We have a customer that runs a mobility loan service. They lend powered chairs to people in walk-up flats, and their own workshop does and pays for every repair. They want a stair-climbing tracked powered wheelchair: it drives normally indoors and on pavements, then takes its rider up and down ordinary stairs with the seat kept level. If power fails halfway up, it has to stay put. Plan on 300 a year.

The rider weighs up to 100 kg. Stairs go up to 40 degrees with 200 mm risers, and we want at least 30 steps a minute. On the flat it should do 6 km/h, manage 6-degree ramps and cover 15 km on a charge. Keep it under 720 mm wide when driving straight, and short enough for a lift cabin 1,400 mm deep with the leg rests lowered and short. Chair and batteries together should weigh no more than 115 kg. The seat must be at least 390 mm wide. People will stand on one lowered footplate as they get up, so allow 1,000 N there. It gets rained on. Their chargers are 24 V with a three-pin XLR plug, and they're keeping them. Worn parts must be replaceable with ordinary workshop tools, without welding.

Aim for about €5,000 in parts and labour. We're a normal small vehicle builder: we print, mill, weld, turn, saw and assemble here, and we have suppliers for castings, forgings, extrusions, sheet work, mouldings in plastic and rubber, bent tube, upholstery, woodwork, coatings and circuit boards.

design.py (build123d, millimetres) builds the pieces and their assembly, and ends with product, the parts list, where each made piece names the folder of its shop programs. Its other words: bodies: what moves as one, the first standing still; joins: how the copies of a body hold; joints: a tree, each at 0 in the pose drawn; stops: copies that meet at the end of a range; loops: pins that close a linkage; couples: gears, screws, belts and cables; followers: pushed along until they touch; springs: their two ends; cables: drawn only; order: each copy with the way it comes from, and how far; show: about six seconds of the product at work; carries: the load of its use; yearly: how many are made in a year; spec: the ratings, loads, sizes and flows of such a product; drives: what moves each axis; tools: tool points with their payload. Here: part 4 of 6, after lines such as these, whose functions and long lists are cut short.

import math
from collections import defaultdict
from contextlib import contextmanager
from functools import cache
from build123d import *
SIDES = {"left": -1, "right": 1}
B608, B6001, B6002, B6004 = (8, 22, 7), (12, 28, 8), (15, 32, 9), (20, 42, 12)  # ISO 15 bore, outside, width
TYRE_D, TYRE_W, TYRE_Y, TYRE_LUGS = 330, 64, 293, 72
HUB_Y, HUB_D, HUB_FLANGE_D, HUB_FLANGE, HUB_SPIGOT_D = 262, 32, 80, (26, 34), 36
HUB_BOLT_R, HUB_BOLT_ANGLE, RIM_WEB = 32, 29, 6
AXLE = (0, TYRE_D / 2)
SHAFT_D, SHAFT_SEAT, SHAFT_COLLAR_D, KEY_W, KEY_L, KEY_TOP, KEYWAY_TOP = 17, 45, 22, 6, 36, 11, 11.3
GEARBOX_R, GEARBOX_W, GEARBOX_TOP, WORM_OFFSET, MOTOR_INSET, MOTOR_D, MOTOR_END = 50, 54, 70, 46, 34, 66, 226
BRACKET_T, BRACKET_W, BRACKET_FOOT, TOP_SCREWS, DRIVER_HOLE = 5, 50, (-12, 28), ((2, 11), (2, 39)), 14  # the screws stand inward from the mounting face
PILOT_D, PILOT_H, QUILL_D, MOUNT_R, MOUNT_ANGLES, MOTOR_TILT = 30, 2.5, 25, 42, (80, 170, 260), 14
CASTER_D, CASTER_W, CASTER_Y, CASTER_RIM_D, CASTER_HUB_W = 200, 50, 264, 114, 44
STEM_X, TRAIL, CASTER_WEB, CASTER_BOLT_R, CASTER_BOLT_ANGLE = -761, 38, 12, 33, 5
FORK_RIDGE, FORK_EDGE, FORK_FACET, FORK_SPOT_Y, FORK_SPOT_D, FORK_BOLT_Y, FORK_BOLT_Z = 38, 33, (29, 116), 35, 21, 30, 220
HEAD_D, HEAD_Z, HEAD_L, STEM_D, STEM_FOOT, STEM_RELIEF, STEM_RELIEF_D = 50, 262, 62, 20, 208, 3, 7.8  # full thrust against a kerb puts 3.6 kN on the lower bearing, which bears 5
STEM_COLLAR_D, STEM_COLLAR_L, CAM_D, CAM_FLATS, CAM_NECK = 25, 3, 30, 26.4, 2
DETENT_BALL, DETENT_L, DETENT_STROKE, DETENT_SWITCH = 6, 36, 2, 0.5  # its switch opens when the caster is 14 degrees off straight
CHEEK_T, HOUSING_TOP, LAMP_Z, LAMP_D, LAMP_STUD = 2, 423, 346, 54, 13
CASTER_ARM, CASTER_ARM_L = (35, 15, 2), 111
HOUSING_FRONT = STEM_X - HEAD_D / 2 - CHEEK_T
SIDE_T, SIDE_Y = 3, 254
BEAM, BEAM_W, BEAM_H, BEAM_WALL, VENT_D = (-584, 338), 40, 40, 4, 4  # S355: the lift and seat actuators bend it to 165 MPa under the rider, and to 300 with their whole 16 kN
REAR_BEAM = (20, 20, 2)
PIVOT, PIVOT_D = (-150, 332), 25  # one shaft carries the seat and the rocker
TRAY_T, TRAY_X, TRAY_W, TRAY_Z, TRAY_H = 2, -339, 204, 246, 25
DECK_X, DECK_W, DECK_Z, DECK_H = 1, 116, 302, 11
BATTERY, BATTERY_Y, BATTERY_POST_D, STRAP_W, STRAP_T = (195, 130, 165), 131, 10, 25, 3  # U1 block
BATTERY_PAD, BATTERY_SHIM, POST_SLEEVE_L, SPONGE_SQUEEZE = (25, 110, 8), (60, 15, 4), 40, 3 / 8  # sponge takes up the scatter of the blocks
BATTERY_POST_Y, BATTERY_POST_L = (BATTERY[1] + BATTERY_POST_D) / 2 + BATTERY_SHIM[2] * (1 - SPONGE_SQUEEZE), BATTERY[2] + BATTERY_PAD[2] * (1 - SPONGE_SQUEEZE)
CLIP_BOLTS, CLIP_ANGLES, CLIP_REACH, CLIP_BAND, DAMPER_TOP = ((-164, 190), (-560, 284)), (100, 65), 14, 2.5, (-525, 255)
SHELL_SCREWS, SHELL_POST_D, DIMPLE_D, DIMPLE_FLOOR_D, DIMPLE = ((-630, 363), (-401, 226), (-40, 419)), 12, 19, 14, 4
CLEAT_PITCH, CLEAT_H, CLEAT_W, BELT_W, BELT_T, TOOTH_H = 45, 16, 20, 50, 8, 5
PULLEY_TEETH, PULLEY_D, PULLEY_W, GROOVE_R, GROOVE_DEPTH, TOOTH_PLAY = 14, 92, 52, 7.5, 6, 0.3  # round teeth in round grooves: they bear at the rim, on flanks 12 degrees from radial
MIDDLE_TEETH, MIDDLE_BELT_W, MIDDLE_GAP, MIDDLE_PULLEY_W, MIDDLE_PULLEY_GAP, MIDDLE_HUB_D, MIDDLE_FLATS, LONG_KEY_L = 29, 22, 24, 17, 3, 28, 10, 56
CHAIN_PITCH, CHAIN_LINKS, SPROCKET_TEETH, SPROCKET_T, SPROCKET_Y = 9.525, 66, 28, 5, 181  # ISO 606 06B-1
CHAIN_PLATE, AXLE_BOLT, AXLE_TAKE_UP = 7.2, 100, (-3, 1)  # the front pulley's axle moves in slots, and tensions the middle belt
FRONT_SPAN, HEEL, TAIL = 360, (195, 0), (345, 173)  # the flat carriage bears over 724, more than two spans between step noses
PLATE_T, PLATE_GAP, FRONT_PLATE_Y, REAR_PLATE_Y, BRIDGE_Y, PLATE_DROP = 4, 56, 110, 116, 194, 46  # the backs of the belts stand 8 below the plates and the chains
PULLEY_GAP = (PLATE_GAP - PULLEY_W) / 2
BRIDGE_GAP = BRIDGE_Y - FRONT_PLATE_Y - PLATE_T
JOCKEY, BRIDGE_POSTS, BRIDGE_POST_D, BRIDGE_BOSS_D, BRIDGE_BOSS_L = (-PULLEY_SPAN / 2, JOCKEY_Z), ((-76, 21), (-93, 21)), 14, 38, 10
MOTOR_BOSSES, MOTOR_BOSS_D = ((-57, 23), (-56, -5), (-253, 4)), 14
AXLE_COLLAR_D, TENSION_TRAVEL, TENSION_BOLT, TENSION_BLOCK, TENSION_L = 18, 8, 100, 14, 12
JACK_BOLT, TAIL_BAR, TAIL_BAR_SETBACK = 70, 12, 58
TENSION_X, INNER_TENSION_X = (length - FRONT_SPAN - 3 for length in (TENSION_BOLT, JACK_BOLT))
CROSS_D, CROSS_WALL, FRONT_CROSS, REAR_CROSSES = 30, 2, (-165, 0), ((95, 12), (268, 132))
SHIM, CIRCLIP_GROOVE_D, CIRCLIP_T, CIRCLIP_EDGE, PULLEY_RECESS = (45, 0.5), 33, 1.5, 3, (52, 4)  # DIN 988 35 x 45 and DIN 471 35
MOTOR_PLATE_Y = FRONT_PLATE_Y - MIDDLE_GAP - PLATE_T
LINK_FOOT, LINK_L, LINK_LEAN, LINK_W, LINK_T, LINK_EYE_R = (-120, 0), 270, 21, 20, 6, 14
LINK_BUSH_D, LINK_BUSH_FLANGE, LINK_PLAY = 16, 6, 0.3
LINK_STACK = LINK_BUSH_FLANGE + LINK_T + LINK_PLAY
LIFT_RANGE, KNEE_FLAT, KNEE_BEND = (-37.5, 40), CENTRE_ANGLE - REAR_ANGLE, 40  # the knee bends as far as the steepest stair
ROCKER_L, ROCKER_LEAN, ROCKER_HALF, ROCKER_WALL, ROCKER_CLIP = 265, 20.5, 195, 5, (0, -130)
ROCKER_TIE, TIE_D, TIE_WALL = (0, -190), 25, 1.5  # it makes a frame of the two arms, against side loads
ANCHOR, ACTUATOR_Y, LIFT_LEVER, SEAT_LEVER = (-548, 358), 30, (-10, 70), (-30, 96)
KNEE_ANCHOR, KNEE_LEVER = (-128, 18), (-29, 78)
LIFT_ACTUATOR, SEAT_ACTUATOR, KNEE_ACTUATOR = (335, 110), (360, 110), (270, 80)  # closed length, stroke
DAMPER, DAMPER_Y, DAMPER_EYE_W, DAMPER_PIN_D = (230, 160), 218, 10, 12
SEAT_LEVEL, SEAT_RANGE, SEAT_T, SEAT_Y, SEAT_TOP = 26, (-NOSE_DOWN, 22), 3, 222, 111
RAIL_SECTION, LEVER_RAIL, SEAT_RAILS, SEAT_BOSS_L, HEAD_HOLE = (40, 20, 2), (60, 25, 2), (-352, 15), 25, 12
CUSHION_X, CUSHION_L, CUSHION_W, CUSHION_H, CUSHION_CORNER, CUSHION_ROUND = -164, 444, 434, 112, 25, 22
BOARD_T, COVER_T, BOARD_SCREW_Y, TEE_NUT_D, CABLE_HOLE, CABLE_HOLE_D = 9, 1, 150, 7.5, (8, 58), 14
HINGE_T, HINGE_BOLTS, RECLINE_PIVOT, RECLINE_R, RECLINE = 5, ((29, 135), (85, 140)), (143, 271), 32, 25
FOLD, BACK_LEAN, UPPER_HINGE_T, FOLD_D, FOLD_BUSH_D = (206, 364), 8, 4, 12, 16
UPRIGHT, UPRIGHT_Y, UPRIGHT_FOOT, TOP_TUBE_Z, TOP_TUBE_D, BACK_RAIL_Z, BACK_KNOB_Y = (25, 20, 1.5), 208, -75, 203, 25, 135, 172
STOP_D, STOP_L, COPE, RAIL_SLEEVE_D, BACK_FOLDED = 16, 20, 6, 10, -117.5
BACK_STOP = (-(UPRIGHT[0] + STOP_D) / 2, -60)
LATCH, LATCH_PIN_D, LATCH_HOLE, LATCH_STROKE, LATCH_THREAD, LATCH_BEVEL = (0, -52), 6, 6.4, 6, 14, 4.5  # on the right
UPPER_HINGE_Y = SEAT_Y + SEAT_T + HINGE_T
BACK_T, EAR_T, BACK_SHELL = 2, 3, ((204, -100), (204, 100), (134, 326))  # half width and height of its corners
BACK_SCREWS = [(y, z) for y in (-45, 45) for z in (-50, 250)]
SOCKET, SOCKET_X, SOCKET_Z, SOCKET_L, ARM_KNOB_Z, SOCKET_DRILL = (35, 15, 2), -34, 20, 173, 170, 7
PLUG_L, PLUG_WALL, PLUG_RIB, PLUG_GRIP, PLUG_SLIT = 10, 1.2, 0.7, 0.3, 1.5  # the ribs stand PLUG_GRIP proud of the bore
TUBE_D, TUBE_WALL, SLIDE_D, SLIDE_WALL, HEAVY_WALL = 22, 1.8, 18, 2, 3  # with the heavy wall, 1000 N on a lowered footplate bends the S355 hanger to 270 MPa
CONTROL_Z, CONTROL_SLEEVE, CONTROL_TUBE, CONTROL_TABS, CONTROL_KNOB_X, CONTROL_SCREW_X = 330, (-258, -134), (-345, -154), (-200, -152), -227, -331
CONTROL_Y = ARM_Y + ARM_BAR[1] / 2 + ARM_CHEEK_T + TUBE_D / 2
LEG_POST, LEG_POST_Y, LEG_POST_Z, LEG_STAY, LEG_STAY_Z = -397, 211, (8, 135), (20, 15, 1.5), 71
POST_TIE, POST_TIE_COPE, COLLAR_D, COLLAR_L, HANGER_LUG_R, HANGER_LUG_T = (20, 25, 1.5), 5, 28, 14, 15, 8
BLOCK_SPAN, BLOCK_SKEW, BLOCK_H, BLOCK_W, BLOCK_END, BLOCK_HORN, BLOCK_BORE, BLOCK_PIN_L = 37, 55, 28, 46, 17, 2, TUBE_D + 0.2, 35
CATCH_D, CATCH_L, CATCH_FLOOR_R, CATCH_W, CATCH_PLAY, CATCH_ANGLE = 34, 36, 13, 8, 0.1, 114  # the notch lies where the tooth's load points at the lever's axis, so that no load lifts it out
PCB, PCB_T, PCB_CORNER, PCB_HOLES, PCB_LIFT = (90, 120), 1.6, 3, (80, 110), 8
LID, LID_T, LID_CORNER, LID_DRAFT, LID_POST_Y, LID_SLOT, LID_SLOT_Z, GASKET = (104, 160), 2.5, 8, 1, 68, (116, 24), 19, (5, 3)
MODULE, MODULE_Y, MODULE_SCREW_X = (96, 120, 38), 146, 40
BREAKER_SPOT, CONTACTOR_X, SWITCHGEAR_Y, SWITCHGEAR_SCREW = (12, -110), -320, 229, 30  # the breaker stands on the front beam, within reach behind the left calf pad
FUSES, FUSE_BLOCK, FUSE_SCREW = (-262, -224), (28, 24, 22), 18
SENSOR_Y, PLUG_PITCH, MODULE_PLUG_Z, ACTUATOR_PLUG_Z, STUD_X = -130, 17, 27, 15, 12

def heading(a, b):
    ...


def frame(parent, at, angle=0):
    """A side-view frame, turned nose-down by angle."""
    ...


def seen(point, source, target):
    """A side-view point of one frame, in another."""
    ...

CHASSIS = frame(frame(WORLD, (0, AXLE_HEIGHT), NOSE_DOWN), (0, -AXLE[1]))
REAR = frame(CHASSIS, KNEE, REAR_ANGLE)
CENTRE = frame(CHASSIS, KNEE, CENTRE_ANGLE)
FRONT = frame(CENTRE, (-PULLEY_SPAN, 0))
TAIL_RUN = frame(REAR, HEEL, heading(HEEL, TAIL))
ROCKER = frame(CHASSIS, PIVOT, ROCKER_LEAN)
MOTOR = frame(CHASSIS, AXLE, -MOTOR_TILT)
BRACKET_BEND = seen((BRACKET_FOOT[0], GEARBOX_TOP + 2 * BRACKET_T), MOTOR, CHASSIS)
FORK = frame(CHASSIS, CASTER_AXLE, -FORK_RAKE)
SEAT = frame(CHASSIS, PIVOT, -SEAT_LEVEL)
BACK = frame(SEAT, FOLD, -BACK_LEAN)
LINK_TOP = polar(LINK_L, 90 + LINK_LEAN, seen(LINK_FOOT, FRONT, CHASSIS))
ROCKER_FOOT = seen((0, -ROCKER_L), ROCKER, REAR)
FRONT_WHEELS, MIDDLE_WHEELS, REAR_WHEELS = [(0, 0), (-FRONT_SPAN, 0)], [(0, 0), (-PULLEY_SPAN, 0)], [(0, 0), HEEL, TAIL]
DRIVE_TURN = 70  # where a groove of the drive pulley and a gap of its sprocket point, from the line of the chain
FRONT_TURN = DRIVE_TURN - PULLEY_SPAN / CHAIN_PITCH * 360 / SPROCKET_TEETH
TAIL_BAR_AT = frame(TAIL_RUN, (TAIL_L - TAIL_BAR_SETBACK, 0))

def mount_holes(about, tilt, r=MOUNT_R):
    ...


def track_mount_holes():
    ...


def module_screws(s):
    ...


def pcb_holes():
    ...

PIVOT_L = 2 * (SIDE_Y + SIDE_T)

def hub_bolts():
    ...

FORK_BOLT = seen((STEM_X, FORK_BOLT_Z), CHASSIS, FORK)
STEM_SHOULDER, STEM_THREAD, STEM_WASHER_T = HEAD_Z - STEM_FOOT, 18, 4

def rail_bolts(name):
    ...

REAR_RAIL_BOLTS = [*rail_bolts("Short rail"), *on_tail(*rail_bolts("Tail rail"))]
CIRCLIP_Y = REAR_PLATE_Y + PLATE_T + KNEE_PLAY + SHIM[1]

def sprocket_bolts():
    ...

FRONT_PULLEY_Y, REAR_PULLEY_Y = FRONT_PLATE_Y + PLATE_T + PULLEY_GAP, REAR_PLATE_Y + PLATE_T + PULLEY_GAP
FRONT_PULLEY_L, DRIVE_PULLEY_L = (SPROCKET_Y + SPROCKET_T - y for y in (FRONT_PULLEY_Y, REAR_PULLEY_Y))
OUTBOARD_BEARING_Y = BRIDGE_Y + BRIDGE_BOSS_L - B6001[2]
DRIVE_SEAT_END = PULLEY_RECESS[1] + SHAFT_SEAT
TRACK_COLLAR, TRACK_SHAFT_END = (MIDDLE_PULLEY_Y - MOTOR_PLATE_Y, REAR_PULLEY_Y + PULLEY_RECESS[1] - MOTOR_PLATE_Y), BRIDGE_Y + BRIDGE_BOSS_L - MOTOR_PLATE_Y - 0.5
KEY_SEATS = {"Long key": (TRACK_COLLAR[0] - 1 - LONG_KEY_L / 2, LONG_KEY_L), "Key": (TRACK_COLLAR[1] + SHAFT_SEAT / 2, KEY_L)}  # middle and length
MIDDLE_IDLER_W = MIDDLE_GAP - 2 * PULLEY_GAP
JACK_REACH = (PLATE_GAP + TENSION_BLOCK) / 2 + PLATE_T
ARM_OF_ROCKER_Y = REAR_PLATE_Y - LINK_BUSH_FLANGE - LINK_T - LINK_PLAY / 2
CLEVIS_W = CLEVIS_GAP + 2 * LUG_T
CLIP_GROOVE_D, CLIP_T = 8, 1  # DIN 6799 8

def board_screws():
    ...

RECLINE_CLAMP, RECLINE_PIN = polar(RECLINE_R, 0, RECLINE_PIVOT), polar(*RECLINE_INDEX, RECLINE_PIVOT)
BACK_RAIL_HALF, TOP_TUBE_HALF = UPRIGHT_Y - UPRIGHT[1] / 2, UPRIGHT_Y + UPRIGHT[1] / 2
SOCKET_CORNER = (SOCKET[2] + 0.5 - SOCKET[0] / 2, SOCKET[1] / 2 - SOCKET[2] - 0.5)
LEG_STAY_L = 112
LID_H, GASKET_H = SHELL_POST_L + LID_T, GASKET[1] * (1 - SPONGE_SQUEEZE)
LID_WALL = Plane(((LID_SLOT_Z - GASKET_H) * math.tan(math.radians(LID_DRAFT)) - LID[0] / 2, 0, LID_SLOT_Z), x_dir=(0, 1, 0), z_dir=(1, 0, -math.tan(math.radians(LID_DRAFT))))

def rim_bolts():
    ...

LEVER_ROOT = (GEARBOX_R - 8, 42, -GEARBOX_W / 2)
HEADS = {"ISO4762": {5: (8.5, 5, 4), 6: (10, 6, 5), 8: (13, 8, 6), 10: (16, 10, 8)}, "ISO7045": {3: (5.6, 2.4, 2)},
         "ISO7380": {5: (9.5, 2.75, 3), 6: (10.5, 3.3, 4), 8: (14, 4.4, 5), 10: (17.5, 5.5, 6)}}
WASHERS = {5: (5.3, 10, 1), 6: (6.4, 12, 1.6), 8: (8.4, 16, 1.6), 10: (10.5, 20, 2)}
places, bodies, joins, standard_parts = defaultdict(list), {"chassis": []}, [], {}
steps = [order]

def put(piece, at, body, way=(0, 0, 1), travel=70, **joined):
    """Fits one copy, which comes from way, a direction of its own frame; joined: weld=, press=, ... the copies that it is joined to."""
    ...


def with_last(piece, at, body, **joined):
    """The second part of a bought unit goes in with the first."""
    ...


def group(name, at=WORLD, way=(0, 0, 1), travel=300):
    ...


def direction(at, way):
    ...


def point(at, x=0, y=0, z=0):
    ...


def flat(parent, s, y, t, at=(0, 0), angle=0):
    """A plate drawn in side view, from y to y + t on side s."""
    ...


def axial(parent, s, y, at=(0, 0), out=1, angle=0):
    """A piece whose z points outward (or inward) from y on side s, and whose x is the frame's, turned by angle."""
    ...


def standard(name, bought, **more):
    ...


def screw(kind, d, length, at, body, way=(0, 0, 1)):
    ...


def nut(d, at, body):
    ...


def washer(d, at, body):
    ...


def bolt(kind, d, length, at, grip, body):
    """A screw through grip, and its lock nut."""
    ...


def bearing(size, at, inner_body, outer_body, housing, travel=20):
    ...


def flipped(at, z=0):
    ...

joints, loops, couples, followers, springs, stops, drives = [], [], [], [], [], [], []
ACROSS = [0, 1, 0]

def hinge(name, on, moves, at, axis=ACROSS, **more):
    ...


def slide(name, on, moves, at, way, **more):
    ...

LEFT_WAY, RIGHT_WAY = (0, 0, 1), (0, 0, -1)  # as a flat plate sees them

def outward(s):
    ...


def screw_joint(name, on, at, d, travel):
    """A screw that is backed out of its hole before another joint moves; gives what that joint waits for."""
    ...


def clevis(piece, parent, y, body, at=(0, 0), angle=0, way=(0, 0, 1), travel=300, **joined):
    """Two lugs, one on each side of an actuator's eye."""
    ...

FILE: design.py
def clevis_pin(parent, s, y, at, body):
    head = axial(parent, s, y + CLEVIS_W / 2, at)
    put("Clevis pin", head, body, travel=35)
    put(standard("E-clip", "DIN6799 8"), head * Pos(0, 0, -CLEVIS_W - 0.4 - CLIP_T) * Rot(0, 0, 180), body, (-1, 0, 0), 18)


def strut(name, pieces, on, to, start, end, y, way=(0, 0, 1), travel=160, roll=0):
    """An actuator or damper from a point of body on to a point of body to, both in the chassis frame."""
    line = frame(CHASSIS, start, heading(start, end)) * Pos(0, y, 0)
    tip = line * Pos(math.dist(start, end), 0, 0)
    case = put(pieces[0], line * Rot(roll, 0, 0), name + " case", way, travel)
    rod = with_last(pieces[1], tip, name + " rod")
    hinge(name + " eye", on, name + " case", line)
    slide(name + " stroke", name + " case", name + " rod", tip, (1, 0, 0), range=[round(v - math.dist(start, end), 1) for v in (pieces[2][0], sum(pieces[2]))])
    loops.append({"between": [name + " rod", to], "at": point(tip), "axis": ACROSS})
    return [case, rod]


# Chassis weldment, MIG
TRAY, DECK = CHASSIS * Pos(TRAY_X, 0, TRAY_Z), CHASSIS * Pos(DECK_X, 0, DECK_Z)
battery_posts, caster_arms = {}, {}
beam = put("Front beam", axial(CHASSIS, -1, -SIDE_Y, BEAM), "chassis")
for side, s in SIDES.items():
    put("Link lug", flat(CHASSIS, s, FRONT_PLATE_Y + PLATE_GAP + 2 * PLATE_T - LINK_T, LINK_T), "chassis", (1, -1, 0), weld=beam)
    clevis("Anchor lug", CHASSIS, s * ACTUATOR_Y, "chassis", way=(1, 1, 0), travel=70, weld=beam)
left_side = put("Chassis side", flat(CHASSIS, -1, SIDE_Y, SIDE_T), "chassis", LEFT_WAY, weld=beam)
tray = put("Battery tray", TRAY, "chassis", (0, 1, 0), weld=left_side)
deck = put("Electronics deck", DECK, "chassis", (0, 1, 0), weld=left_side)
rear_beam = put("Rear beam", axial(CHASSIS, -1, -SIDE_Y, (BRACKET_BEND[0] - 2 * BRACKET_T - REAR_BEAM[0] / 2, DECK_Z - REAR_BEAM[1] / 2)), "chassis", (0, -1, 0), weld=[left_side, deck])
put("Chassis side", flat(CHASSIS, 1, SIDE_Y, SIDE_T), "chassis", RIGHT_WAY, weld=[beam, tray, deck, rear_beam])
for (side, s), plate in zip(SIDES.items(), ("Chassis side-1", "Chassis side-2")):
    put("Motor bracket", MOTOR * Pos(0, s * (SIDE_Y - BRACKET_W / 2), GEARBOX_TOP), "chassis", (0, -s, 0), weld=[plate, rear_beam])  # jigged on a dummy gearbox
    caster_arms[s] = arm = put("Caster arm", CHASSIS * Pos(BEAM[0] - BEAM_W / 2, s * (SIDE_Y - CASTER_ARM[1] / 2), BEAM[1]) * Rot(0, -90, 0), "chassis", (0, -s, 0), weld=[plate, beam])
    head = put("Head tube", CHASSIS * Pos(STEM_X, s * CASTER_Y, HEAD_Z), "chassis", (-1, 0, 0), weld=plate)
    front = put("Housing front", CHASSIS * Pos(HOUSING_FRONT, s * CASTER_Y, 0) * Plane.YZ.location, "chassis", (0, 0, -1), weld=head)
    for y, way in ((CASTER_Y - HEAD_D / 2 - CHEEK_T, -1), (CASTER_Y + HEAD_D / 2, 1)):
        put("Housing cheek", flat(CHASSIS, s, y, CHEEK_T), "chassis", outward(s * way), 30, weld=[head, front, arm] if way < 0 else [head, front])
    for at in SHELL_SCREWS:
        put("Shell post", axial(CHASSIS, s, SIDE_Y + SIDE_T, at), "chassis", weld=plate)
    put("Damper post", axial(CHASSIS, s, SIDE_Y, DAMPER_TOP, -1), "chassis", travel=25, weld=plate)
    for k in (-1, 1):
        battery_posts[s, k] = put("Battery post", TRAY * Pos(0, s * BATTERY_Y + k * BATTERY_POST_Y, TRAY_T), "chassis", weld=tray)
    put("Shell post", DECK * Pos(0, s * LID_POST_Y, TRAY_T), "chassis", weld=deck)
for x, y in pcb_holes():
    put(standard("Stand-off", f"STANDOFF M3x{PCB_LIFT + TRAY_T}"), DECK * Pos(x, y, 0), "chassis", (0, 0, -1), 20, press=deck)

# Casters, lamps and wheel drives
for (side, s), head in zip(SIDES.items(), ("Head tube-1", "Head tube-2")):
    fork, caster, wheel = f"{side} fork", f"{side} caster", f"{side} wheel"
    put("Arm plug", places["Caster arm"][s > 0] * Pos(0, 0, CASTER_ARM_L), "chassis", [(0, 0, PLUG_L + 1), (100, 0, 0)], press=caster_arms[s])
    stem, hub = CHASSIS * Pos(STEM_X, s * CASTER_Y, 0), axial(FORK, -1, -s * CASTER_Y)
    bearing(B6004, flipped(stem, HEAD_Z + B6004[2]), fork, "chassis", head)
    cam = put("Stem sleeve", stem * Pos(0, 0, HEAD_Z + B6004[2]), fork)
    bearing(B6004, stem * Pos(0, 0, HEAD_Z + HEAD_L - B6004[2]), fork, "chassis", head)
    lamp = CHASSIS * Pos(HOUSING_FRONT, s * CASTER_Y, LAMP_Z) * Rot(0, -90, 0)
    put("Lamp", lamp, "chassis")
    nut(8, flipped(lamp, -CHEEK_T), "chassis")
    detent = stem * Pos(CAM_FLATS / 2 + DETENT_STROKE, 0, HEAD_Z + HEAD_L / 2) * Rot(0, 90, 0)
    plunger = put("Detent body", detent, "chassis", travel=30)
    ball = with_last("Detent ball", detent, f"{side} detent")
    with group(f"{side} caster", CHASSIS, (0, 0, -1), 90):
        put("Caster fork", FORK * Pos(0, s * CASTER_Y, 0), fork)
        put("Caster stem", stem * Pos(0, 0, STEM_FOOT), fork)
        bolt("Button", 8, 70, axial(FORK, -1, FORK_BOLT_Y - s * CASTER_Y, FORK_BOLT), 2 * FORK_BOLT_Y, fork)
        with group(f"{side} caster wheel", FORK, (0, 0, -1), 130):
            rim = put("Caster rim", hub, caster)
            put("Caster tyre", hub, caster, press=rim)
            for x, y in rim_bolts():
                bolt("Cap", 6, 20, hub * Pos(x, y, CASTER_WEB / 2), CASTER_WEB, caster)
            bearing(B608, flipped(hub, B608[2] - CASTER_HUB_W / 2), fork, caster, rim)
            put("Caster sleeve", hub * Pos(0, 0, B608[2] - CASTER_HUB_W / 2), fork)
            bearing(B608, hub * Pos(0, 0, CASTER_HUB_W / 2 - B608[2]), fork, caster, rim)
            for end in (hub, flipped(hub)):
                put("Caster spacer", end * Pos(0, 0, CASTER_HUB_W / 2), fork)
        bolt("Button", 8, 80, hub * Pos(0, 0, FORK_SPOT_Y), 2 * FORK_SPOT_Y, fork)
    put("Stem washer", stem * Pos(0, 0, HEAD_Z + HEAD_L), fork, travel=22)
    nut(10, stem * Pos(0, 0, HEAD_Z + HEAD_L + STEM_WASHER_T), fork)
    # The floor turns the casters, with the carriage stowed. The controller lowers it only while the switches of both detents are closed, and does not steer meanwhile; if one is open,
    # it waits until the rider has driven 150 straight, well back from any stair, which trails the casters. Lifted, they are kept fore and aft, clear of the belts, by 0.7 N m of the detent; their weight gives 0.45 at most on a stair.
    hinge(f"{side} swivel", "chassis", fork, stem * Pos(0, 0, HEAD_Z), direction(CHASSIS, (0, 0, 1)), holds_by=[ball, cam], after={"knee": KNEE_FLAT, "lift": LIFT_RANGE[0]})
    slide(f"{side} detent", "chassis", f"{side} detent", detent, (0, 0, 1), range=[0, DETENT_STROKE], holds_by=[plunger, ball])
    followers.append({"joint": f"{side} detent", "between": [ball, cam], "toward": -1})
    hinge(caster, fork, caster, hub)

    mount, nave = axial(CHASSIS, s, SIDE_Y, AXLE, angle=-MOTOR_TILT), flat(CHASSIS, s, TYRE_Y, 0, AXLE) * Rot(0, 90 + s * 90, 0)
    case = put(f"Wheel gearmotor {side}", mount, "chassis", (0, 0, -1), 80)
    shaft = with_last("Wheel shaft", nave * Pos(0, 0, SIDE_Y - TYRE_Y), wheel)
    with_last("Freewheel lever", mount * Pos(LEVER_ROOT[0], -s * LEVER_ROOT[1], LEVER_ROOT[2]) * Rot(90 + s * 90, 0, 0), "chassis")
    for at in mount_holes(AXLE, -MOTOR_TILT):
        screw("Button", 6, 14, axial(CHASSIS, s, SIDE_Y + SIDE_T, at), "chassis")
    for x, inset in TOP_SCREWS:
        screw("Button", 6, 16, MOTOR * Pos(x, s * (SIDE_Y - inset), GEARBOX_TOP + BRACKET_T), "chassis", [(0, 0, 90)])
    for at, angle in zip(CLIP_BOLTS, CLIP_ANGLES):
        put("Cable clip", axial(CHASSIS, s, SIDE_Y, at, -1, angle), "chassis", travel=20)
        bolt("Cap", 6, 14, axial(CHASSIS, s, SIDE_Y + SIDE_T, at), SIDE_T + 2, "chassis")
    seat = nave * Pos(0, 0, HUB_Y - TYRE_Y)
    hub = put("Wheel hub", seat, wheel)
    washer(10, seat * Pos(0, 0, SHAFT_SEAT), wheel)
    nut(10, seat * Pos(0, 0, SHAFT_SEAT + WASHERS[10][2]), wheel)
    with group(wheel, nave, travel=90):
        rim = put("Rear rim", nave, wheel)
        put("Rear tyre", nave, wheel, press=rim)
    for x, y in hub_bolts():
        screw("Cap", 6, 14, seat * Pos(x, y, HUB_FLANGE[1] + RIM_WEB), wheel)
    put("Hub cap", seat * Pos(0, 0, HUB_FLANGE[1] + RIM_WEB + 0.5), wheel, press=hub)
    hinge(wheel, "chassis", wheel, nave)
    # 250 W at 4200 rpm is 0.57 N m; through 32:1 at 85 % it gives 15.5 N m, and four times that at the module's current limit
    drives.append({"joint": wheel, "by": [case, shaft], "rated": 15.5, "peak": 62, "speed": 680, "brake": True})

# Batteries and electrics
BATTERIES = {s: TRAY * Pos(0, s * BATTERY_Y, TRAY_T) * Rot(0, 0, 90 + 90 * s) for s in SIDES.values()}
MODULES = {s: DECK * Pos(0, s * MODULE_Y, TRAY_T) for s in SIDES.values()}
SWITCHGEAR = {"Breaker": CHASSIS * Pos(BEAM[0] + BREAKER_SPOT[0], BREAKER_SPOT[1], BEAM[1] + BEAM_H / 2) * Rot(0, 0, 90), "Contactor": CHASSIS * Pos(CONTACTOR_X, -SWITCHGEAR_Y, TRAY_Z + TRAY_T)}
for piece, at in SWITCHGEAR.items():
    put(piece, at, "chassis", travel=140)
for k in (-1, 1):
    screw("Button", 5, 12, SWITCHGEAR["Breaker"] * Pos(k * SWITCHGEAR_SCREW, 0, 3), "chassis")
    bolt("Button", 5, 12, SWITCHGEAR["Contactor"] * Pos(k * SWITCHGEAR_SCREW, 0, 3), 3 + TRAY_T, "chassis")
FUSES_AT = CHASSIS * Pos(*FUSES, TRAY_Z + TRAY_T)
put("Fuse block", FUSES_AT, "chassis", travel=140)
for k in (-1, 1):
    bolt("Button", 5, 12, FUSES_AT * Pos(0, k * FUSE_SCREW, 3), 3 + TRAY_T, "chassis")
for side, s in SIDES.items():
    for k in (-1, 1):
        put("Battery shim", BATTERIES[s] * Rot(0, 0, 90 * k) * Pos(0, TRAY_W / 2 - TRAY_T, TRAY_H / 2) * Rot(90, 0, 0), "chassis", travel=20, glue=tray)
        put("Post sleeve", TRAY * Pos(0, s * BATTERY_Y + k * BATTERY_POST_Y, BATTERY[2] - POST_SLEEVE_L), "chassis", press=battery_posts[s, k])
    put("Battery", BATTERIES[s], "chassis", travel=180)
    with group(f"{side} battery strap", CHASSIS, travel=70):
        strap = put("Battery strap", BATTERIES[s] * Pos(0, 0, BATTERY_POST_L), "chassis")
        put("Battery pad", flipped(BATTERIES[s], BATTERY_POST_L), "chassis", travel=20, glue=strap)
    for k in (-1, 1):
        screw("Button", 5, 12, BATTERIES[s] * Pos(0, k * BATTERY_POST_Y, BATTERY_POST_L + STRAP_T), "chassis")
    put("Power module", MODULES[s], "chassis")
    for x, y in module_screws(s):
        bolt("Button", 5, 16, DECK * Pos(x, y, TRAY_T + 5), 5 + TRAY_T, "chassis")
BOARD, LID_AT = DECK * Pos(0, 0, TRAY_T + PCB_LIFT), DECK * Pos(0, 0, TRAY_T)
put("Control board", BOARD, "chassis")
for x, y in pcb_holes():
    screw("Pan", 3, 6, BOARD * Pos(x, y, PCB_T), "chassis")
put("Lid gasket", LID_AT, "chassis", glue=deck)
with group("lid", DECK, travel=80):
    lid = put("Board lid", LID_AT, "chassis")
    put("Slot grommet", LID_AT * LID_WALL.location, "chassis", (0, 0, -1), 20, snap=lid)
for s in SIDES.values():
    put(standard("Sealing washer", "NYLON M5"), LID_AT * Pos(0, s * LID_POST_Y, LID_H), "chassis", travel=20)
    screw("Button", 5, 14, LID_AT * Pos(0, s * LID_POST_Y, LID_H + WASHERS[5][2]), "chassis")


def track_wheel(piece, axle, hub, at, carrier, body, way):
    """A wheel on two bearings and its dead axle; at is the axle's inner end."""
    with group(body, at, travel=way):
        wheel = put(piece, at * Pos(0, 0, PULLEY_GAP), body)
        near = bearing(B6002, flipped(at, PULLEY_GAP + B6002[2]), carrier, body, wheel)
        shaft = put(axle, at, carrier, travel=hub + 20, press=near)
        joins.append([shaft, bearing(B6002, at * Pos(0, 0, PULLEY_GAP + hub - B6002[2]), carrier, body, wheel), "press"])
    hinge(body, carrier, body, at)
    return wheel


def belt(piece, at, body):
    name = put(piece, at, body)
    steps[-1][-1] = {"put": [name], "in_place": "wound"}
    return name


def jack(piece, length, axle, face, body, way):
    """A bolt that pushes on the screw of an idler's axle, and the nut that locks it against face."""
    put(standard("Nut M6", "ISO4032 M6"), face, body, travel=12)
    put(standard(piece, f"ISO4017 M6x{length}"), axle * Pos(0, 0, length + HEADS["ISO4762"][8][0] / 2), body, way)


def sprocket(pulley_at, length, body):
    """Its three screws go into the pulley's flange."""
    name = put("Sprocket", pulley_at * Pos(0, 0, length - SPROCKET_T), body)
    for x, y in sprocket_bolts():
        screw("Button", 6, 16, pulley_at * Pos(x, y, length), body)
    return name


# Track carriage
FRONT_OUT, REAR_OUT = FRONT_PLATE_Y + PLATE_T + PLATE_GAP, REAR_PLATE_Y + PLATE_T + PLATE_GAP
CROSS_HALF = REAR_PLATE_Y + PLATE_T / 2
AXLE_SCREWS = {HEEL: "Button", TAIL: "Cap"}  # a tension bolt pushes on the side of a cap screw's head

with group("carriage", CHASSIS, (0, 0, -1), 300):
    tube = put("Cross tube", axial(FRONT, -1, -CROSS_HALF, FRONT_CROSS), "front section")
    clevis("Knee anchor", FRONT, 0, "front section", FRONT_CROSS, heading(FRONT_CROSS, KNEE_ANCHOR), travel=160, weld=tube)
    front_plates = {s: put("Front inner plate", flat(CENTRE, s, FRONT_PLATE_Y, PLATE_T), "front section", outward(s), weld=tube) for s in SIDES.values()}
    for s in SIDES.values():
        put("Tension block", frame(FRONT, (INNER_TENSION_X, 0)) * Pos(0, s * (FRONT_PLATE_Y - TENSION_BLOCK / 2), 0) * Rot(0, -90, 0), "front section", (0, -s, 0), 20, weld=front_plates[s])
    for s in SIDES.values():
        put("Cross plug", axial(FRONT, s, CROSS_HALF, FRONT_CROSS), "front section", travel=20, press=tube)
    with group("rear frame", REAR, (1, 0, 0), 90):
        tubes = [put("Cross tube", axial(REAR, -1, -CROSS_HALF, REAR_CROSSES[0]), "rear section")]
        clevis("Knee lever", REAR, 0, "rear section", REAR_CROSSES[0], heading(REAR_CROSSES[0], KNEE_LEVER), travel=160, weld=tubes)
        plate = put("Rear inner plate", flat(REAR, -1, REAR_PLATE_Y, PLATE_T), "rear section", LEFT_WAY, weld=tubes)
        tubes.append(put("Cross tube", axial(REAR, -1, -CROSS_HALF, REAR_CROSSES[1]), "rear section", (0, 0, -1), weld=plate))
        rear_plates = {-1: plate, 1: put("Rear inner plate", flat(REAR, 1, REAR_PLATE_Y, PLATE_T), "rear section", RIGHT_WAY, weld=tubes)}
        for s, plate in rear_plates.items():
            put("Tension bar", axial(TAIL_BAR_AT, s, REAR_PLATE_Y + PLATE_T + PLATE_GAP / 2), "rear section", travel=30, weld=plate)
            put("Knee bush", axial(REAR, s, REAR_PLATE_Y, out=-1), "rear section", travel=20, press=plate)
        for tube, at in zip(tubes, REAR_CROSSES):
            for s in SIDES.values():
                put("Cross plug", axial(REAR, s, CROSS_HALF, at), "rear section", travel=20, press=tube)
    for side, s in SIDES.items():
        drive, driven = f"{side} track", f"{side} front pulley"
        put("Knee shim", axial(CENTRE, s, FRONT_PLATE_Y + PLATE_T), "front section", (0, s, 0), 90)
        trunnion = put("Knee trunnion", axial(CENTRE, s, FRONT_PLATE_Y), "front section", (0, 0, -1), 30, press=front_plates[s])
        put("Knee shim", axial(CENTRE, s, CIRCLIP_Y - SHIM[1]), "front section", travel=20)
        put("Circlip", axial(CENTRE, s, CIRCLIP_Y), "front section", travel=20, snap=trunnion)

        # Rear track
        wheels = []
        for name, at in ((f"{side} heel idler", HEEL), (f"{side} tail idler", TAIL)):
            wheels.append((name, track_wheel("Idler", "Idler axle", PULLEY_W, axial(REAR, s, REAR_PLATE_Y + PLATE_T, at), "rear section", name, 80)))
            screw(AXLE_SCREWS[at], 8, 16, axial(REAR, s, REAR_PLATE_Y, at, -1), "rear section")
        for rail, run in (("Short rail", REAR), ("Tail rail", TAIL_RUN)):
            put(rail, flat(run, s, REAR_PLATE_Y + PLATE_T, PLATE_GAP), "rear section", outward(s))
        put("Link spacer", axial(REAR, s, REAR_PLATE_Y + PLATE_T, ROCKER_FOOT), "rear section")

        # Front track
        idler = track_wheel("Idler", "Idler axle", PULLEY_W, axial(FRONT, s, FRONT_PLATE_Y + PLATE_T, FRONT_WHEELS[1]), "front section", f"{side} front idler", 80)
        screw("Cap", 8, 16, axial(FRONT, s, FRONT_PLATE_Y, FRONT_WHEELS[1], -1), "front section")
        front_at = axial(FRONT, s, FRONT_PLATE_Y + PLATE_T, angle=FRONT_TURN)
        front_pulley = track_wheel("Front pulley", "Pulley axle", FRONT_PULLEY_L, front_at, "front section", driven, 100)
        for at in BRIDGE_POSTS:
            put("Bridge post", axial(CENTRE, s, FRONT_PLATE_Y + PLATE_T, at), "front section")
            screw("Button", 8, 16, axial(CENTRE, s, FRONT_PLATE_Y, at, -1), "front section")
        put("Slide nut", axial(CENTRE, s, FRONT_PLATE_Y, JOCKEY, -1), "front section", travel=20)
        put("Jockey post", axial(CENTRE, s, FRONT_PLATE_Y + PLATE_T, JOCKEY), "front section")
        jockey_at = axial(CENTRE, s, FRONT_PLATE_Y + PLATE_T + LINK_PLAY, JOCKEY)
        jockey = put("Jockey roller", jockey_at, f"{side} jockey", travel=90)
        hinge(f"{side} jockey", "front section", f"{side} jockey", jockey_at)
        put("Long rail", flat(FRONT, s, FRONT_PLATE_Y + PLATE_T, PLATE_GAP), "front section", outward(s))
        put("Link spacer", axial(FRONT, s, FRONT_PLATE_Y + PLATE_T, LINK_FOOT), "front section")

        # Drive
        drive_at, shaft_at = (axial(CENTRE, s, y, angle=DRIVE_TURN) for y in (REAR_PULLEY_Y, MOTOR_PLATE_Y))
        with group(f"{side} track drive", CENTRE, [(0, -7 * s, 0), (0, 0, 160)]):
            plate = put("Motor plate", flat(CENTRE, s, MOTOR_PLATE_Y, PLATE_T), "front section")
            for at in MOTOR_BOSSES:
                put("Motor boss", axial(CENTRE, s, MOTOR_PLATE_Y + PLATE_T, at), "front section", travel=30, weld=plate)
            case = put(f"Track gearmotor {side}", axial(CENTRE, s, MOTOR_PLATE_Y, angle=MOTOR_TILT), "front section", (0, 0, -1), 20)
            quill = with_last("Hollow shaft", shaft_at, drive)
            for at in track_mount_holes():
                screw("Button", 6, 14, axial(CENTRE, s, MOTOR_PLATE_Y + PLATE_T, at), "front section")
            middle_pulley = put("Middle pulley", flipped(shaft_at, TRACK_COLLAR[0]), drive, (0, 0, -1), 30)
            middle_idler = track_wheel("Middle idler", "Middle axle", MIDDLE_IDLER_W, axial(FRONT, s, MOTOR_PLATE_Y + PLATE_T), "front section", f"{side} middle idler", 40)
            put("Middle rail", flat(CENTRE, s, MOTOR_PLATE_Y + PLATE_T, MIDDLE_GAP), "front section", outward(s), 30)
            middle_belt = belt("Middle belt", flat(CENTRE, s, FRONT_PLATE_Y - (MIDDLE_GAP + MIDDLE_BELT_W) / 2, MIDDLE_BELT_W), "front section")
        for at in MOTOR_BOSSES:
            screw("Button", 8, 20, axial(CENTRE, s, FRONT_PLATE_Y + PLATE_T, at), "front section")
        for at in rail_bolts("Middle rail"):
            washer(6, axial(CENTRE, s, MOTOR_PLATE_Y, at, -1), "front section")
            screw("Button", 6, 35, axial(CENTRE, s, MOTOR_PLATE_Y - WASHERS[6][2], at, -1), "front section")
        with group(f"{side} track shaft", shaft_at):
            shaft = put("Track shaft", shaft_at, drive)
            for key, (z, _) in KEY_SEATS.items():
                put(key, shaft_at * Pos(KEY_TOP - KEY_W, 0, z) * Rot(0, 90, 0), drive, travel=10, press=shaft)
        put("End washer", flipped(shaft_at, -GEARBOX_W), drive, travel=10)
        screw("Button", 6, 14, flipped(shaft_at, -GEARBOX_W - 2), drive)
        drive_pulley = put("Drive pulley", drive_at, drive, travel=100)
        put("Drive sleeve", drive_at * Pos(0, 0, DRIVE_SEAT_END), drive)
        front_belt = belt("Front belt", flat(FRONT, s, FRONT_PULLEY_Y + 1, BELT_W), "front section")
        rear_belt = belt("Rear belt", flat(REAR, s, REAR_PULLEY_Y + 1, BELT_W), "rear section")

        put("Rear outer plate", flat(REAR, s, REAR_OUT, PLATE_T), "rear section", outward(s))
        for at in (HEEL, TAIL):
            screw(AXLE_SCREWS[at], 8, 16, axial(REAR, s, REAR_OUT + PLATE_T, at), "rear section")
        for y in (-JACK_REACH, JACK_REACH):
            line = TAIL_BAR_AT * Pos(0, s * (REAR_OUT - PLATE_GAP / 2 + y), 0) * Rot(0, -90, 0)
            jack("Jack bolt", JACK_BOLT, line * Pos(0, 0, -TAIL_BAR_SETBACK), line * Pos(0, 0, TAIL_BAR / 2), "rear section", [(0, 0, JACK_BOLT)])
        for at in REAR_RAIL_BOLTS:
            bolt("Cap", 6, 75, axial(REAR, s, REAR_OUT + PLATE_T, at), PLATE_GAP + 2 * PLATE_T, "rear section")
        with group(f"{side} outer plate", FRONT, (0, s, 0), 70):
            plate = put("Front outer plate", flat(FRONT, s, FRONT_OUT, PLATE_T), "front section")
            put("Outer tension block", frame(FRONT, (TENSION_X, 0)) * Pos(0, s * (FRONT_OUT + PLATE_T + TENSION_BLOCK / 2), 0) * Rot(0, -90, 0), "front section", (0, s, 0), 20, weld=plate)
        screw("Cap", 8, 16, axial(FRONT, s, FRONT_OUT + PLATE_T, FRONT_WHEELS[1]), "front section")
        for y, piece, length, x, away in ((-JACK_REACH, "Jack bolt", JACK_BOLT, INNER_TENSION_X, (-100, 0, 0)), (JACK_REACH, "Tension bolt", TENSION_BOLT, TENSION_X, (0, 40 * s, 0))):
            line = FRONT * Pos(0, s * (FRONT_OUT - PLATE_GAP / 2 + y), 0) * Rot(0, 90, 0)
            jack(piece, length, line * Pos(0, 0, -FRONT_SPAN), line * Pos(0, 0, x), "front section", [(0, 0, length), away])
        for at in rail_bolts("Long rail"):
            bolt("Cap", 6, 75, axial(FRONT, s, FRONT_OUT + PLATE_T, at), PLATE_GAP + 2 * PLATE_T, "front section")

        gears = [sprocket(front_at * Pos(0, 0, PULLEY_GAP), FRONT_PULLEY_L, driven), sprocket(drive_at, DRIVE_PULLEY_L, drive)]
        chain = belt("Chain", flat(CENTRE, s, SPROCKET_Y + SPROCKET_T / 2, 0), "front section")
        with group(f"{side} bridge", CENTRE, (0, s, 0), 40):
            plate = put("Bridge plate", flat(CENTRE, s, BRIDGE_Y, PLATE_T), "front section")
            boss = put("Bridge boss", axial(CENTRE, s, BRIDGE_Y), "front section", weld=plate)
            bearing(B6001, axial(CENTRE, s, OUTBOARD_BEARING_Y), drive, "front section", boss)
        put("Shaft washer", axial(CENTRE, s, BRIDGE_Y + BRIDGE_BOSS_L), drive)
        screw("Button", 6, 14, axial(CENTRE, s, BRIDGE_Y + BRIDGE_BOSS_L + 2), drive)
        washer(8, axial(FRONT, s, BRIDGE_Y + PLATE_T), "front section")
        put(standard("Axle bolt", f"ISO4017 M8x{AXLE_BOLT}"), axial(FRONT, s, BRIDGE_Y + PLATE_T + WASHERS[8][2]), "front section", travel=AXLE_BOLT + 5)
        for at in BRIDGE_POSTS:
            screw("Button", 8, 16, axial(CENTRE, s, BRIDGE_Y + PLATE_T, at), "front section")

        hinge(drive, "front section", drive, drive_at)
        # 300 W at 3300 rpm is 0.87 N m; through a 3:1 helical stage at 96 % and a 30:1 worm at 68 % it gives 51 N m, or 1000 N at the belts, of which a 40 degree stair and the rails take 900
        drives.append({"joint": drive, "by": [case, quill], "rated": 51, "peak": 130, "speed": 220, "brake": True})
        couples.append({"follows": driven, "drive": drive, "between": gears, "belt": chain})
        couples.append({"follows": f"{side} jockey", "drive": drive, "between": [jockey, gears[1]], "belt": chain, "crossed": True})
        couples.append({"follows": f"{side} front idler", "drive": driven, "between": [idler, front_pulley], "belt": front_belt})
        couples.append({"follows": f"{side} middle idler", "drive": drive, "between": [middle_idler, middle_pulley], "belt": middle_belt})
        couples += [{"follows": name, "drive": drive, "between": [wheel, drive_pulley], "belt": rear_belt} for name, wheel in wheels]

        # Front link
        foot = axial(FRONT, s, FRONT_OUT + PLATE_T, LINK_FOOT)
        put("Link bush", flipped(foot, LINK_BUSH_FLANGE), "front section", (0, 0, -1), 20)
        put("Carriage link", flat(CHASSIS, s, FRONT_OUT + PLATE_T + LINK_BUSH_FLANGE + LINK_PLAY / 2, LINK_T, seen(LINK_FOOT, FRONT, CHASSIS), LINK_LEAN), f"{side} link", outward(s), 20)
        washer(10, foot * Pos(0, 0, LINK_STACK), "front section")
        bolt("Button", 10, 90, foot * Pos(0, 0, LINK_STACK + 2), LINK_STACK + 2 + PLATE_GAP + 2 * PLATE_T, "front section")
        put("Link bush", flipped(axial(CHASSIS, s, FRONT_OUT + PLATE_T, LINK_TOP), LINK_BUSH_FLANGE), "chassis", travel=20)
        hinge(f"{side} link foot", "front section", f"{side} link", foot)
        loops.append({"between": [f"{side} link", "chassis"], "at": point(axial(CHASSIS, s, FRONT_OUT, LINK_TOP)), "axis": ACROSS})

    knee_motor = strut("knee", ("Knee actuator", "Knee actuator rod", KNEE_ACTUATOR), "front section", "rear section", seen(KNEE_ANCHOR, FRONT, CHASSIS), seen(KNEE_LEVER, REAR, CHASSIS), 0, (0, 0, 1), 120)
    clevis_pin(FRONT, -1, 0, KNEE_ANCHOR, "front section")
    clevis_pin(REAR, -1, 0, KNEE_LEVER, "rear section")

for s in SIDES.values():
    top = axial(CHASSIS, s, FRONT_OUT + PLATE_T + LINK_STACK, LINK_TOP)
    washer(10, top, "chassis")
    bolt("Button", 10, 35, top * Pos(0, 0, 2), LINK_STACK + 2 + LINK_T, "chassis")

# Rocker
with group("rocker", ROCKER, (0, 0, 1), 330):
    tube = put("Rocker tube", axial(ROCKER, -1, -ROCKER_HALF), "rocker")
    clevis("Lift lever", CHASSIS, -ACTUATOR_Y, "rocker", PIVOT, heading((0, 0), LIFT_LEVER), travel=220, weld=tube)
    arm = put("Rocker arm", flat(ROCKER, -1, ARM_OF_ROCKER_Y, LINK_T), "rocker", LEFT_WAY, 110, weld=tube)
    tie = put("Rocker tie", axial(ROCKER, -1, -ARM_OF_ROCKER_Y, ROCKER_TIE), "rocker", (1, 0, 0), weld=arm)
    put("Rocker arm", flat(ROCKER, 1, ARM_OF_ROCKER_Y, LINK_T), "rocker", RIGHT_WAY, 110, weld=[tube, tie])
    for s in SIDES.values():
        put("Pivot bush", axial(ROCKER, s, ROCKER_HALF), "rocker", travel=25, press=tube)
        put("Wide clip", axial(ROCKER, s, ARM_OF_ROCKER_Y, ROCKER_CLIP, -1), "rocker", travel=20)
        bolt("Button", 6, 16, axial(ROCKER, s, ARM_OF_ROCKER_Y + LINK_T, ROCKER_CLIP), LINK_T + 2, "rocker")
        put("Link bush", axial(REAR, s, REAR_PLATE_Y - LINK_BUSH_FLANGE, ROCKER_FOOT), "rear section", travel=20)
for s in SIDES.values():
    foot = axial(REAR, s, REAR_PLATE_Y - LINK_STACK, ROCKER_FOOT, -1)
    washer(10, foot, "rear section")
    bolt("Button", 10, 90, foot * Pos(0, 0, 2), LINK_STACK + 2 + PLATE_GAP + 2 * PLATE_T, "rear section")
LIFT_PIN = (PIVOT[0] + LIFT_LEVER[0], PIVOT[1] + LIFT_LEVER[1])
lift_motor = strut("lift", ("Lift actuator", "Lift actuator rod", LIFT_ACTUATOR), "chassis", "rocker", ANCHOR, LIFT_PIN, -ACTUATOR_Y, (0, 0, -1), 160, 180)
clevis_pin(CHASSIS, -1, ACTUATOR_Y, ANCHOR, "chassis")
clevis_pin(CHASSIS, -1, ACTUATOR_Y, LIFT_PIN, "rocker")
for side, s in SIDES.items():
    ends = {"front section": axial(CENTRE, s, DAMPER_Y - DAMPER_EYE_W / 2, JOCKEY), "chassis": axial(CHASSIS, s, DAMPER_Y + DAMPER_EYE_W / 2, DAMPER_TOP, -1)}
    with group(f"{side} damper", CHASSIS, (-1, 0, -2), 110):
        strut(f"{side} damper", ("Damper tube", "Damper rod", DAMPER), "chassis", "front section", DAMPER_TOP, seen(JOCKEY, CENTRE, CHASSIS), s * DAMPER_Y)
        for body, at in ends.items():
            put("Damper spacer", flipped(at), body, travel=20)
    for body, at in ends.items():
        washer(8, at * Pos(0, 0, DAMPER_EYE_W + LINK_PLAY), body)
        screw("Cap", 8, 40 + BRIDGE_GAP * (body == "front section"), at * Pos(0, 0, DAMPER_EYE_W + LINK_PLAY + WASHERS[8][2]), body)

# Seat frame, MIG
seat_motor = strut("seat", ("Seat actuator", "Seat actuator rod", SEAT_ACTUATOR), "chassis", "seat", ANCHOR, seen(SEAT_LEVER, SEAT, CHASSIS), ACTUATOR_Y, (0, 0, 1), 160)
clevis_pin(CHASSIS, 1, ACTUATOR_Y, ANCHOR, "chassis")
RAIL_Z, SOCKET_Y = SEAT_TOP - RAIL_SECTION[1] / 2, SEAT_Y + SEAT_T + SOCKET[1] / 2
KNOBS = {s: SEAT * Pos(SOCKET_X + SOCKET_CORNER[0], s * (SOCKET_Y + SOCKET_CORNER[1]), ARM_KNOB_Z) * Rot(0, 0, s * 135) * Rot(0, 90, 0) for s in SIDES.values()}
with group("seat frame", SEAT, travel=200):
    rails = [put("Lever rail", axial(SEAT, -1, -SEAT_Y, (SEAT_RAILS[1], SEAT_TOP - LEVER_RAIL[1] / 2)), "seat")]
    clevis("Seat lever", SEAT, ACTUATOR_Y, "seat", way=(-1, -1, 0), travel=50, weld=rails)
    plate = put("Seat side", flat(SEAT, -1, SEAT_Y, SEAT_T), "seat", LEFT_WAY, weld=rails)
    rails.append(put("Seat rail", axial(SEAT, -1, -SEAT_Y, (SEAT_RAILS[0], RAIL_Z)), "seat", (0, 0, -1), weld=plate))
    put("Seat side", flat(SEAT, 1, SEAT_Y, SEAT_T), "seat", RIGHT_WAY, weld=rails)
    bosses, posts, stays, catches = {}, {}, {}, {}
    for (side, s), plate in zip(SIDES.items(), ("Seat side-1", "Seat side-2")):
        bosses[s] = put("Seat boss", axial(SEAT, s, SEAT_Y + SEAT_T - SEAT_BOSS_L), "seat", weld=plate)
        socket = put(f"Arm socket {side}", SEAT * Pos(SOCKET_X, s * SOCKET_Y, SOCKET_Z), "seat", (0, s, 0), weld=plate)
        put("Screw boss", KNOBS[s] * Pos(0, 0, SOCKET[2] + 0.5), "seat", weld=socket)
        stays[s] = put("Leg stay", SEAT * Pos(LEG_POST + TUBE_D / 2, s * (SEAT_Y - LEG_STAY[1] / 2), LEG_STAY_Z) * Rot(0, 90, 0), "seat", (1, 0, 0), weld=plate)
        posts[s] = put("Leg post", SEAT * Pos(LEG_POST, s * LEG_POST_Y, LEG_POST_Z[0]), "seat", (0, 0, -1), 140, weld=[plate, stays[s]])
        catches[s] = put("Post catch", places["Leg post"][-1] * Rot(0, 0, s * (BLOCK_SKEW + CATCH_ANGLE)), "seat", (0, 0, -1), 45, weld=posts[s])
    post_tie = put("Post tie", axial(SEAT, -1, 0, (LEG_POST, SEAT_TOP - POST_TIE[1] / 2)), "seat", (0, 1, 0), weld=posts.values())
    for s in SIDES.values():
        put("Pivot bush", axial(SEAT, s, SEAT_Y + SEAT_T - SEAT_BOSS_L, out=-1), "seat", travel=25, press=bosses[s])
        put("Pivot spacer", axial(SEAT, s, SEAT_Y + SEAT_T), "seat", travel=25, press=bosses[s])
        put("Post collar", SEAT * Pos(LEG_POST, s * LEG_POST_Y, SEAT_TOP), "seat", press=posts[s])
        put("Hanger plug", SEAT * Pos(LEG_POST, s * LEG_POST_Y, LEG_POST_Z[1]), "seat", press=posts[s])
        put("Stay plug", places["Leg stay"][s > 0] * Pos(0, 0, LEG_STAY_L), "seat", travel=20, press=stays[s])
        put("Lower hinge", flat(SEAT, s, SEAT_Y + SEAT_T, HINGE_T), "seat", outward(s))
        for at in HINGE_BOLTS:
            bolt("Button", 8, 20, axial(SEAT, s, SEAT_Y, at, -1), SEAT_T + HINGE_T, "seat")
    put("Grommet", axial(SEAT, 1, SEAT_Y, CABLE_HOLE), "seat", travel=20, snap="Seat side-2")
    SENSOR = flipped(SEAT * Pos(SEAT_RAILS[1], SENSOR_Y, SEAT_TOP - LEVER_RAIL[1]))
    put("Tilt sensor", SENSOR, "seat", glue=rails[0])
put("Pivot shaft", axial(CHASSIS, -1, -PIVOT_L / 2, PIVOT), "chassis", travel=PIVOT_L + 20)
for s in SIDES.values():
    put("Large washer", axial(CHASSIS, s, PIVOT_L / 2, PIVOT), "chassis")
    screw("Button", 8, 16, axial(CHASSIS, s, PIVOT_L / 2 + 2, PIVOT), "chassis")
clevis_pin(SEAT, 1, ACTUATOR_Y, SEAT_LEVER, "seat")

# The controller takes the lift past 18 degrees, or back to stow, only with the knee flat.
hinge("lift", "chassis", "rocker", ROCKER, range=list(LIFT_RANGE), after={"knee": KNEE_FLAT})
hinge("rocker foot", "rocker", "rear section", frame(REAR, ROCKER_FOOT))
hinge("knee", "rear section", "front section", REAR, range=[KNEE_FLAT - KNEE_BEND, KNEE_FLAT])
hinge("seat level", "chassis", "seat", SEAT, range=list(SEAT_RANGE))
# The lift has 8 kN on a lever of 53 to 71 mm, the knee 3 kN on 72 to 83, and the seat 8 kN on 79 to 100; with the rider they need 6, 1.9 and 3 kN at most.
# On the floor the seat's lever is longest: 1000 N on a fully let-out footplate then puts 8 kN on the actuator, which holds 10 at rest, and bends the S355 lever rail to 250 MPa.
drives += [{"joint": "lift", "by": lift_motor, "rated": 420, "peak": 560, "speed": 3.2, "brake": True}, {"joint": "knee", "by": knee_motor, "rated": 215, "peak": 250, "speed": 3.5, "brake": True},
           {"joint": "seat level", "by": seat_motor, "rated": 630, "peak": 800, "speed": 4.2, "brake": True}]

# Seat cushion
CUSHION = SEAT * Pos(CUSHION_X, 0, SEAT_TOP)
with group("seat cushion", SEAT, travel=160):
    board = put("Seat board", CUSHION, "seat")
    for x, y in board_screws():
        put("Tee nut", CUSHION * Pos(x, y, BOARD_T), "seat", press=board)
    foam = put("Seat foam", CUSHION, "seat", glue=board)
    put("Seat cover", CUSHION, "seat", travel=130, glue=[board, foam])
for x, y in board_screws():
    screw("Button", 6, 12, flipped(CUSHION * Pos(x, y, -(LEVER_RAIL if x > 0 else RAIL_SECTION)[2])), "seat", [(0, 0, 36)])

# Backrest
BACK_SKIN = BACK * Plane((-UPRIGHT[0] / 2, 0, 0), x_dir=(0, -1, 0), z_dir=(-1, 0, 0)).location
BACK_BOARD = BACK_SKIN * Pos(0, 0, BACK_T)
with group("backrest", BACK, travel=200):
    rail = put("Back rail", axial(BACK, -1, -BACK_RAIL_HALF, (0, BACK_RAIL_Z)), "backrest")
    for s in SIDES.values():
        put("Rail sleeve", BACK * Pos(-UPRIGHT[0] / 2, s * BACK_KNOB_Y, BACK_RAIL_Z) * Rot(0, 90, 0), "backrest", travel=40, weld=rail)
    uprights = {s: put("Upright", BACK * Pos(0, s * UPRIGHT_Y, 0), "backrest", (0, s, 0), weld=rail) for s in SIDES.values()}
    tube = put("Top tube", axial(BACK, -1, -TOP_TUBE_HALF, (0, TOP_TUBE_Z)), "backrest", (0, 1, 0), weld=uprights.values())
    for s in SIDES.values():
        put("Top plug", axial(BACK, s, TOP_TUBE_HALF, (0, TOP_TUBE_Z)), "backrest", press=tube)
        put("Upright plug", flipped(BACK * Pos(0, s * UPRIGHT_Y, UPRIGHT_FOOT)), "backrest", travel=20, press=uprights[s])
        put("Fold bush", axial(BACK, s, TOP_TUBE_HALF), "backrest", press=uprights[s])
    put("Fold axle", axial(BACK, -1, -UPPER_HINGE_Y), "back hinges", travel=2 * UPPER_HINGE_Y + 20)
    back_stops = {}
    LATCH_AT = axial(BACK, 1, UPPER_HINGE_Y + UPPER_HINGE_T, LATCH)
    put("Upper hinge left", flat(SEAT, -1, UPPER_HINGE_Y, UPPER_HINGE_T), "back hinges", outward(-1))
    with group("latched hinge", LATCH_AT, travel=70):
        put("Upper hinge right", flat(SEAT, 1, UPPER_HINGE_Y, UPPER_HINGE_T), "back hinges")
        latch = put("Latch body", LATCH_AT, "back hinges", travel=30)
        latch_pin = with_last("Latch pin", LATCH_AT, "back latch")
        put(standard("Thin nut M10", "ISO4035 M10"), flipped(LATCH_AT, -UPPER_HINGE_T), "back hinges", travel=24)
    for s in SIDES.values():
        screw("Button", 6, 16, axial(BACK, s, UPPER_HINGE_Y + UPPER_HINGE_T), "back hinges")
        back_stops[s] = put("Back stop", axial(BACK, s, UPPER_HINGE_Y - STOP_L, BACK_STOP), "back hinges", (-1, 0, 0))
        screw("Button", 8, 20, axial(BACK, s, UPPER_HINGE_Y + UPPER_HINGE_T, BACK_STOP), "back hinges")
recline_pins, recline_free = {}, {}
for side, s in SIDES.items():
    for at in (RECLINE_PIVOT, RECLINE_CLAMP):
        clamp = axial(SEAT, s, UPPER_HINGE_Y + UPPER_HINGE_T, at)
        recline_bolt = screw("Button", 8, 25, clamp, "back hinges")
        washer(8, flipped(clamp, -HINGE_T - UPPER_HINGE_T), "back hinges")
        nut(8, flipped(clamp, -HINGE_T - UPPER_HINGE_T - WASHERS[8][2]), "back hinges")
    index = axial(SEAT, s, UPPER_HINGE_Y - HINGE_T, RECLINE_PIN, -1)
    recline_pins[s] = screw("Button", 6, 10, index, f"{side} recline pin")
    recline_free |= screw_joint(f"{side} recline pin", "back hinges", index, 6, 11)
with group("back cushion", BACK, [(-5, 0, 0), (0, 0, 600)]):
    shell = put("Back shell", BACK_SKIN, "backrest")
    for s in SIDES.values():
        put("Headrest ear", flat(BACK, s, 4, EAR_T), "backrest", (1, 0, 0), weld=shell)
    for y in (-BACK_KNOB_Y, BACK_KNOB_Y):
        put(standard("Clinch nut", "CLINCH M6"), BACK_SKIN * Pos(y, BACK_RAIL_Z, BACK_T), "backrest", press=shell)
    with group("back pad", BACK_BOARD, travel=120):
        board = put("Back board", BACK_BOARD, "backrest")
        for y, z in BACK_SCREWS:
            put("Clinch nut", BACK_BOARD * Pos(y, z, BACK_T), "backrest", press=board)
        foam = put("Back foam", BACK_BOARD, "backrest", glue=board)
        put("Back cover", BACK_BOARD, "backrest", travel=110, glue=foam)
    for y, z in BACK_SCREWS:
        screw("Button", 6, 8, flipped(BACK_SKIN * Pos(y, z, 0)), "backrest")
for y in (-BACK_KNOB_Y, BACK_KNOB_Y):
    put("Back knob", flipped(BACK_SKIN * Pos(y, BACK_RAIL_Z, -UPRIGHT[0])), "backrest", travel=40)
hinge("recline", "seat", "back hinges", frame(SEAT, RECLINE_PIVOT), range=[0, RECLINE], holds_by=[recline_pins[1], "Lower hinge-2"], after=recline_free)
slide("back latch", "back hinges", "back latch", LATCH_AT, (0, 0, 1), range=[0, LATCH_STROKE], holds_by=[latch, latch_pin])
hinge("back fold", "back hinges", "backrest", BACK, range=[BACK_FOLDED, 0], holds_by=[latch_pin, uprights[1]], after={"back latch": LATCH_STROKE})
stops += [{"joint": "recline", "at": at, "between": [recline_bolt, "Lower hinge-2"]} for at in (0, RECLINE)]
stops += [{"joint": "back fold", "at": 0, "between": [uprights[-1], back_stops[-1]]}, {"joint": "back fold", "at": BACK_FOLDED, "between": ["Back board-1", "Seat cover-1"]}]

# Armrests and hand control
SLIDE_PLAY = (TUBE_D - 2 * TUBE_WALL - SLIDE_D) / 2
CONTROL, CONTROL_IN = SEAT * Pos(0, CONTROL_Y, CONTROL_Z), CONTROL_TUBE[1] - CONTROL_SLEEVE[1] + PLUG_L
HAND_CONTROL = CONTROL * Pos(CONTROL_SCREW_X, 0, SLIDE_PLAY)
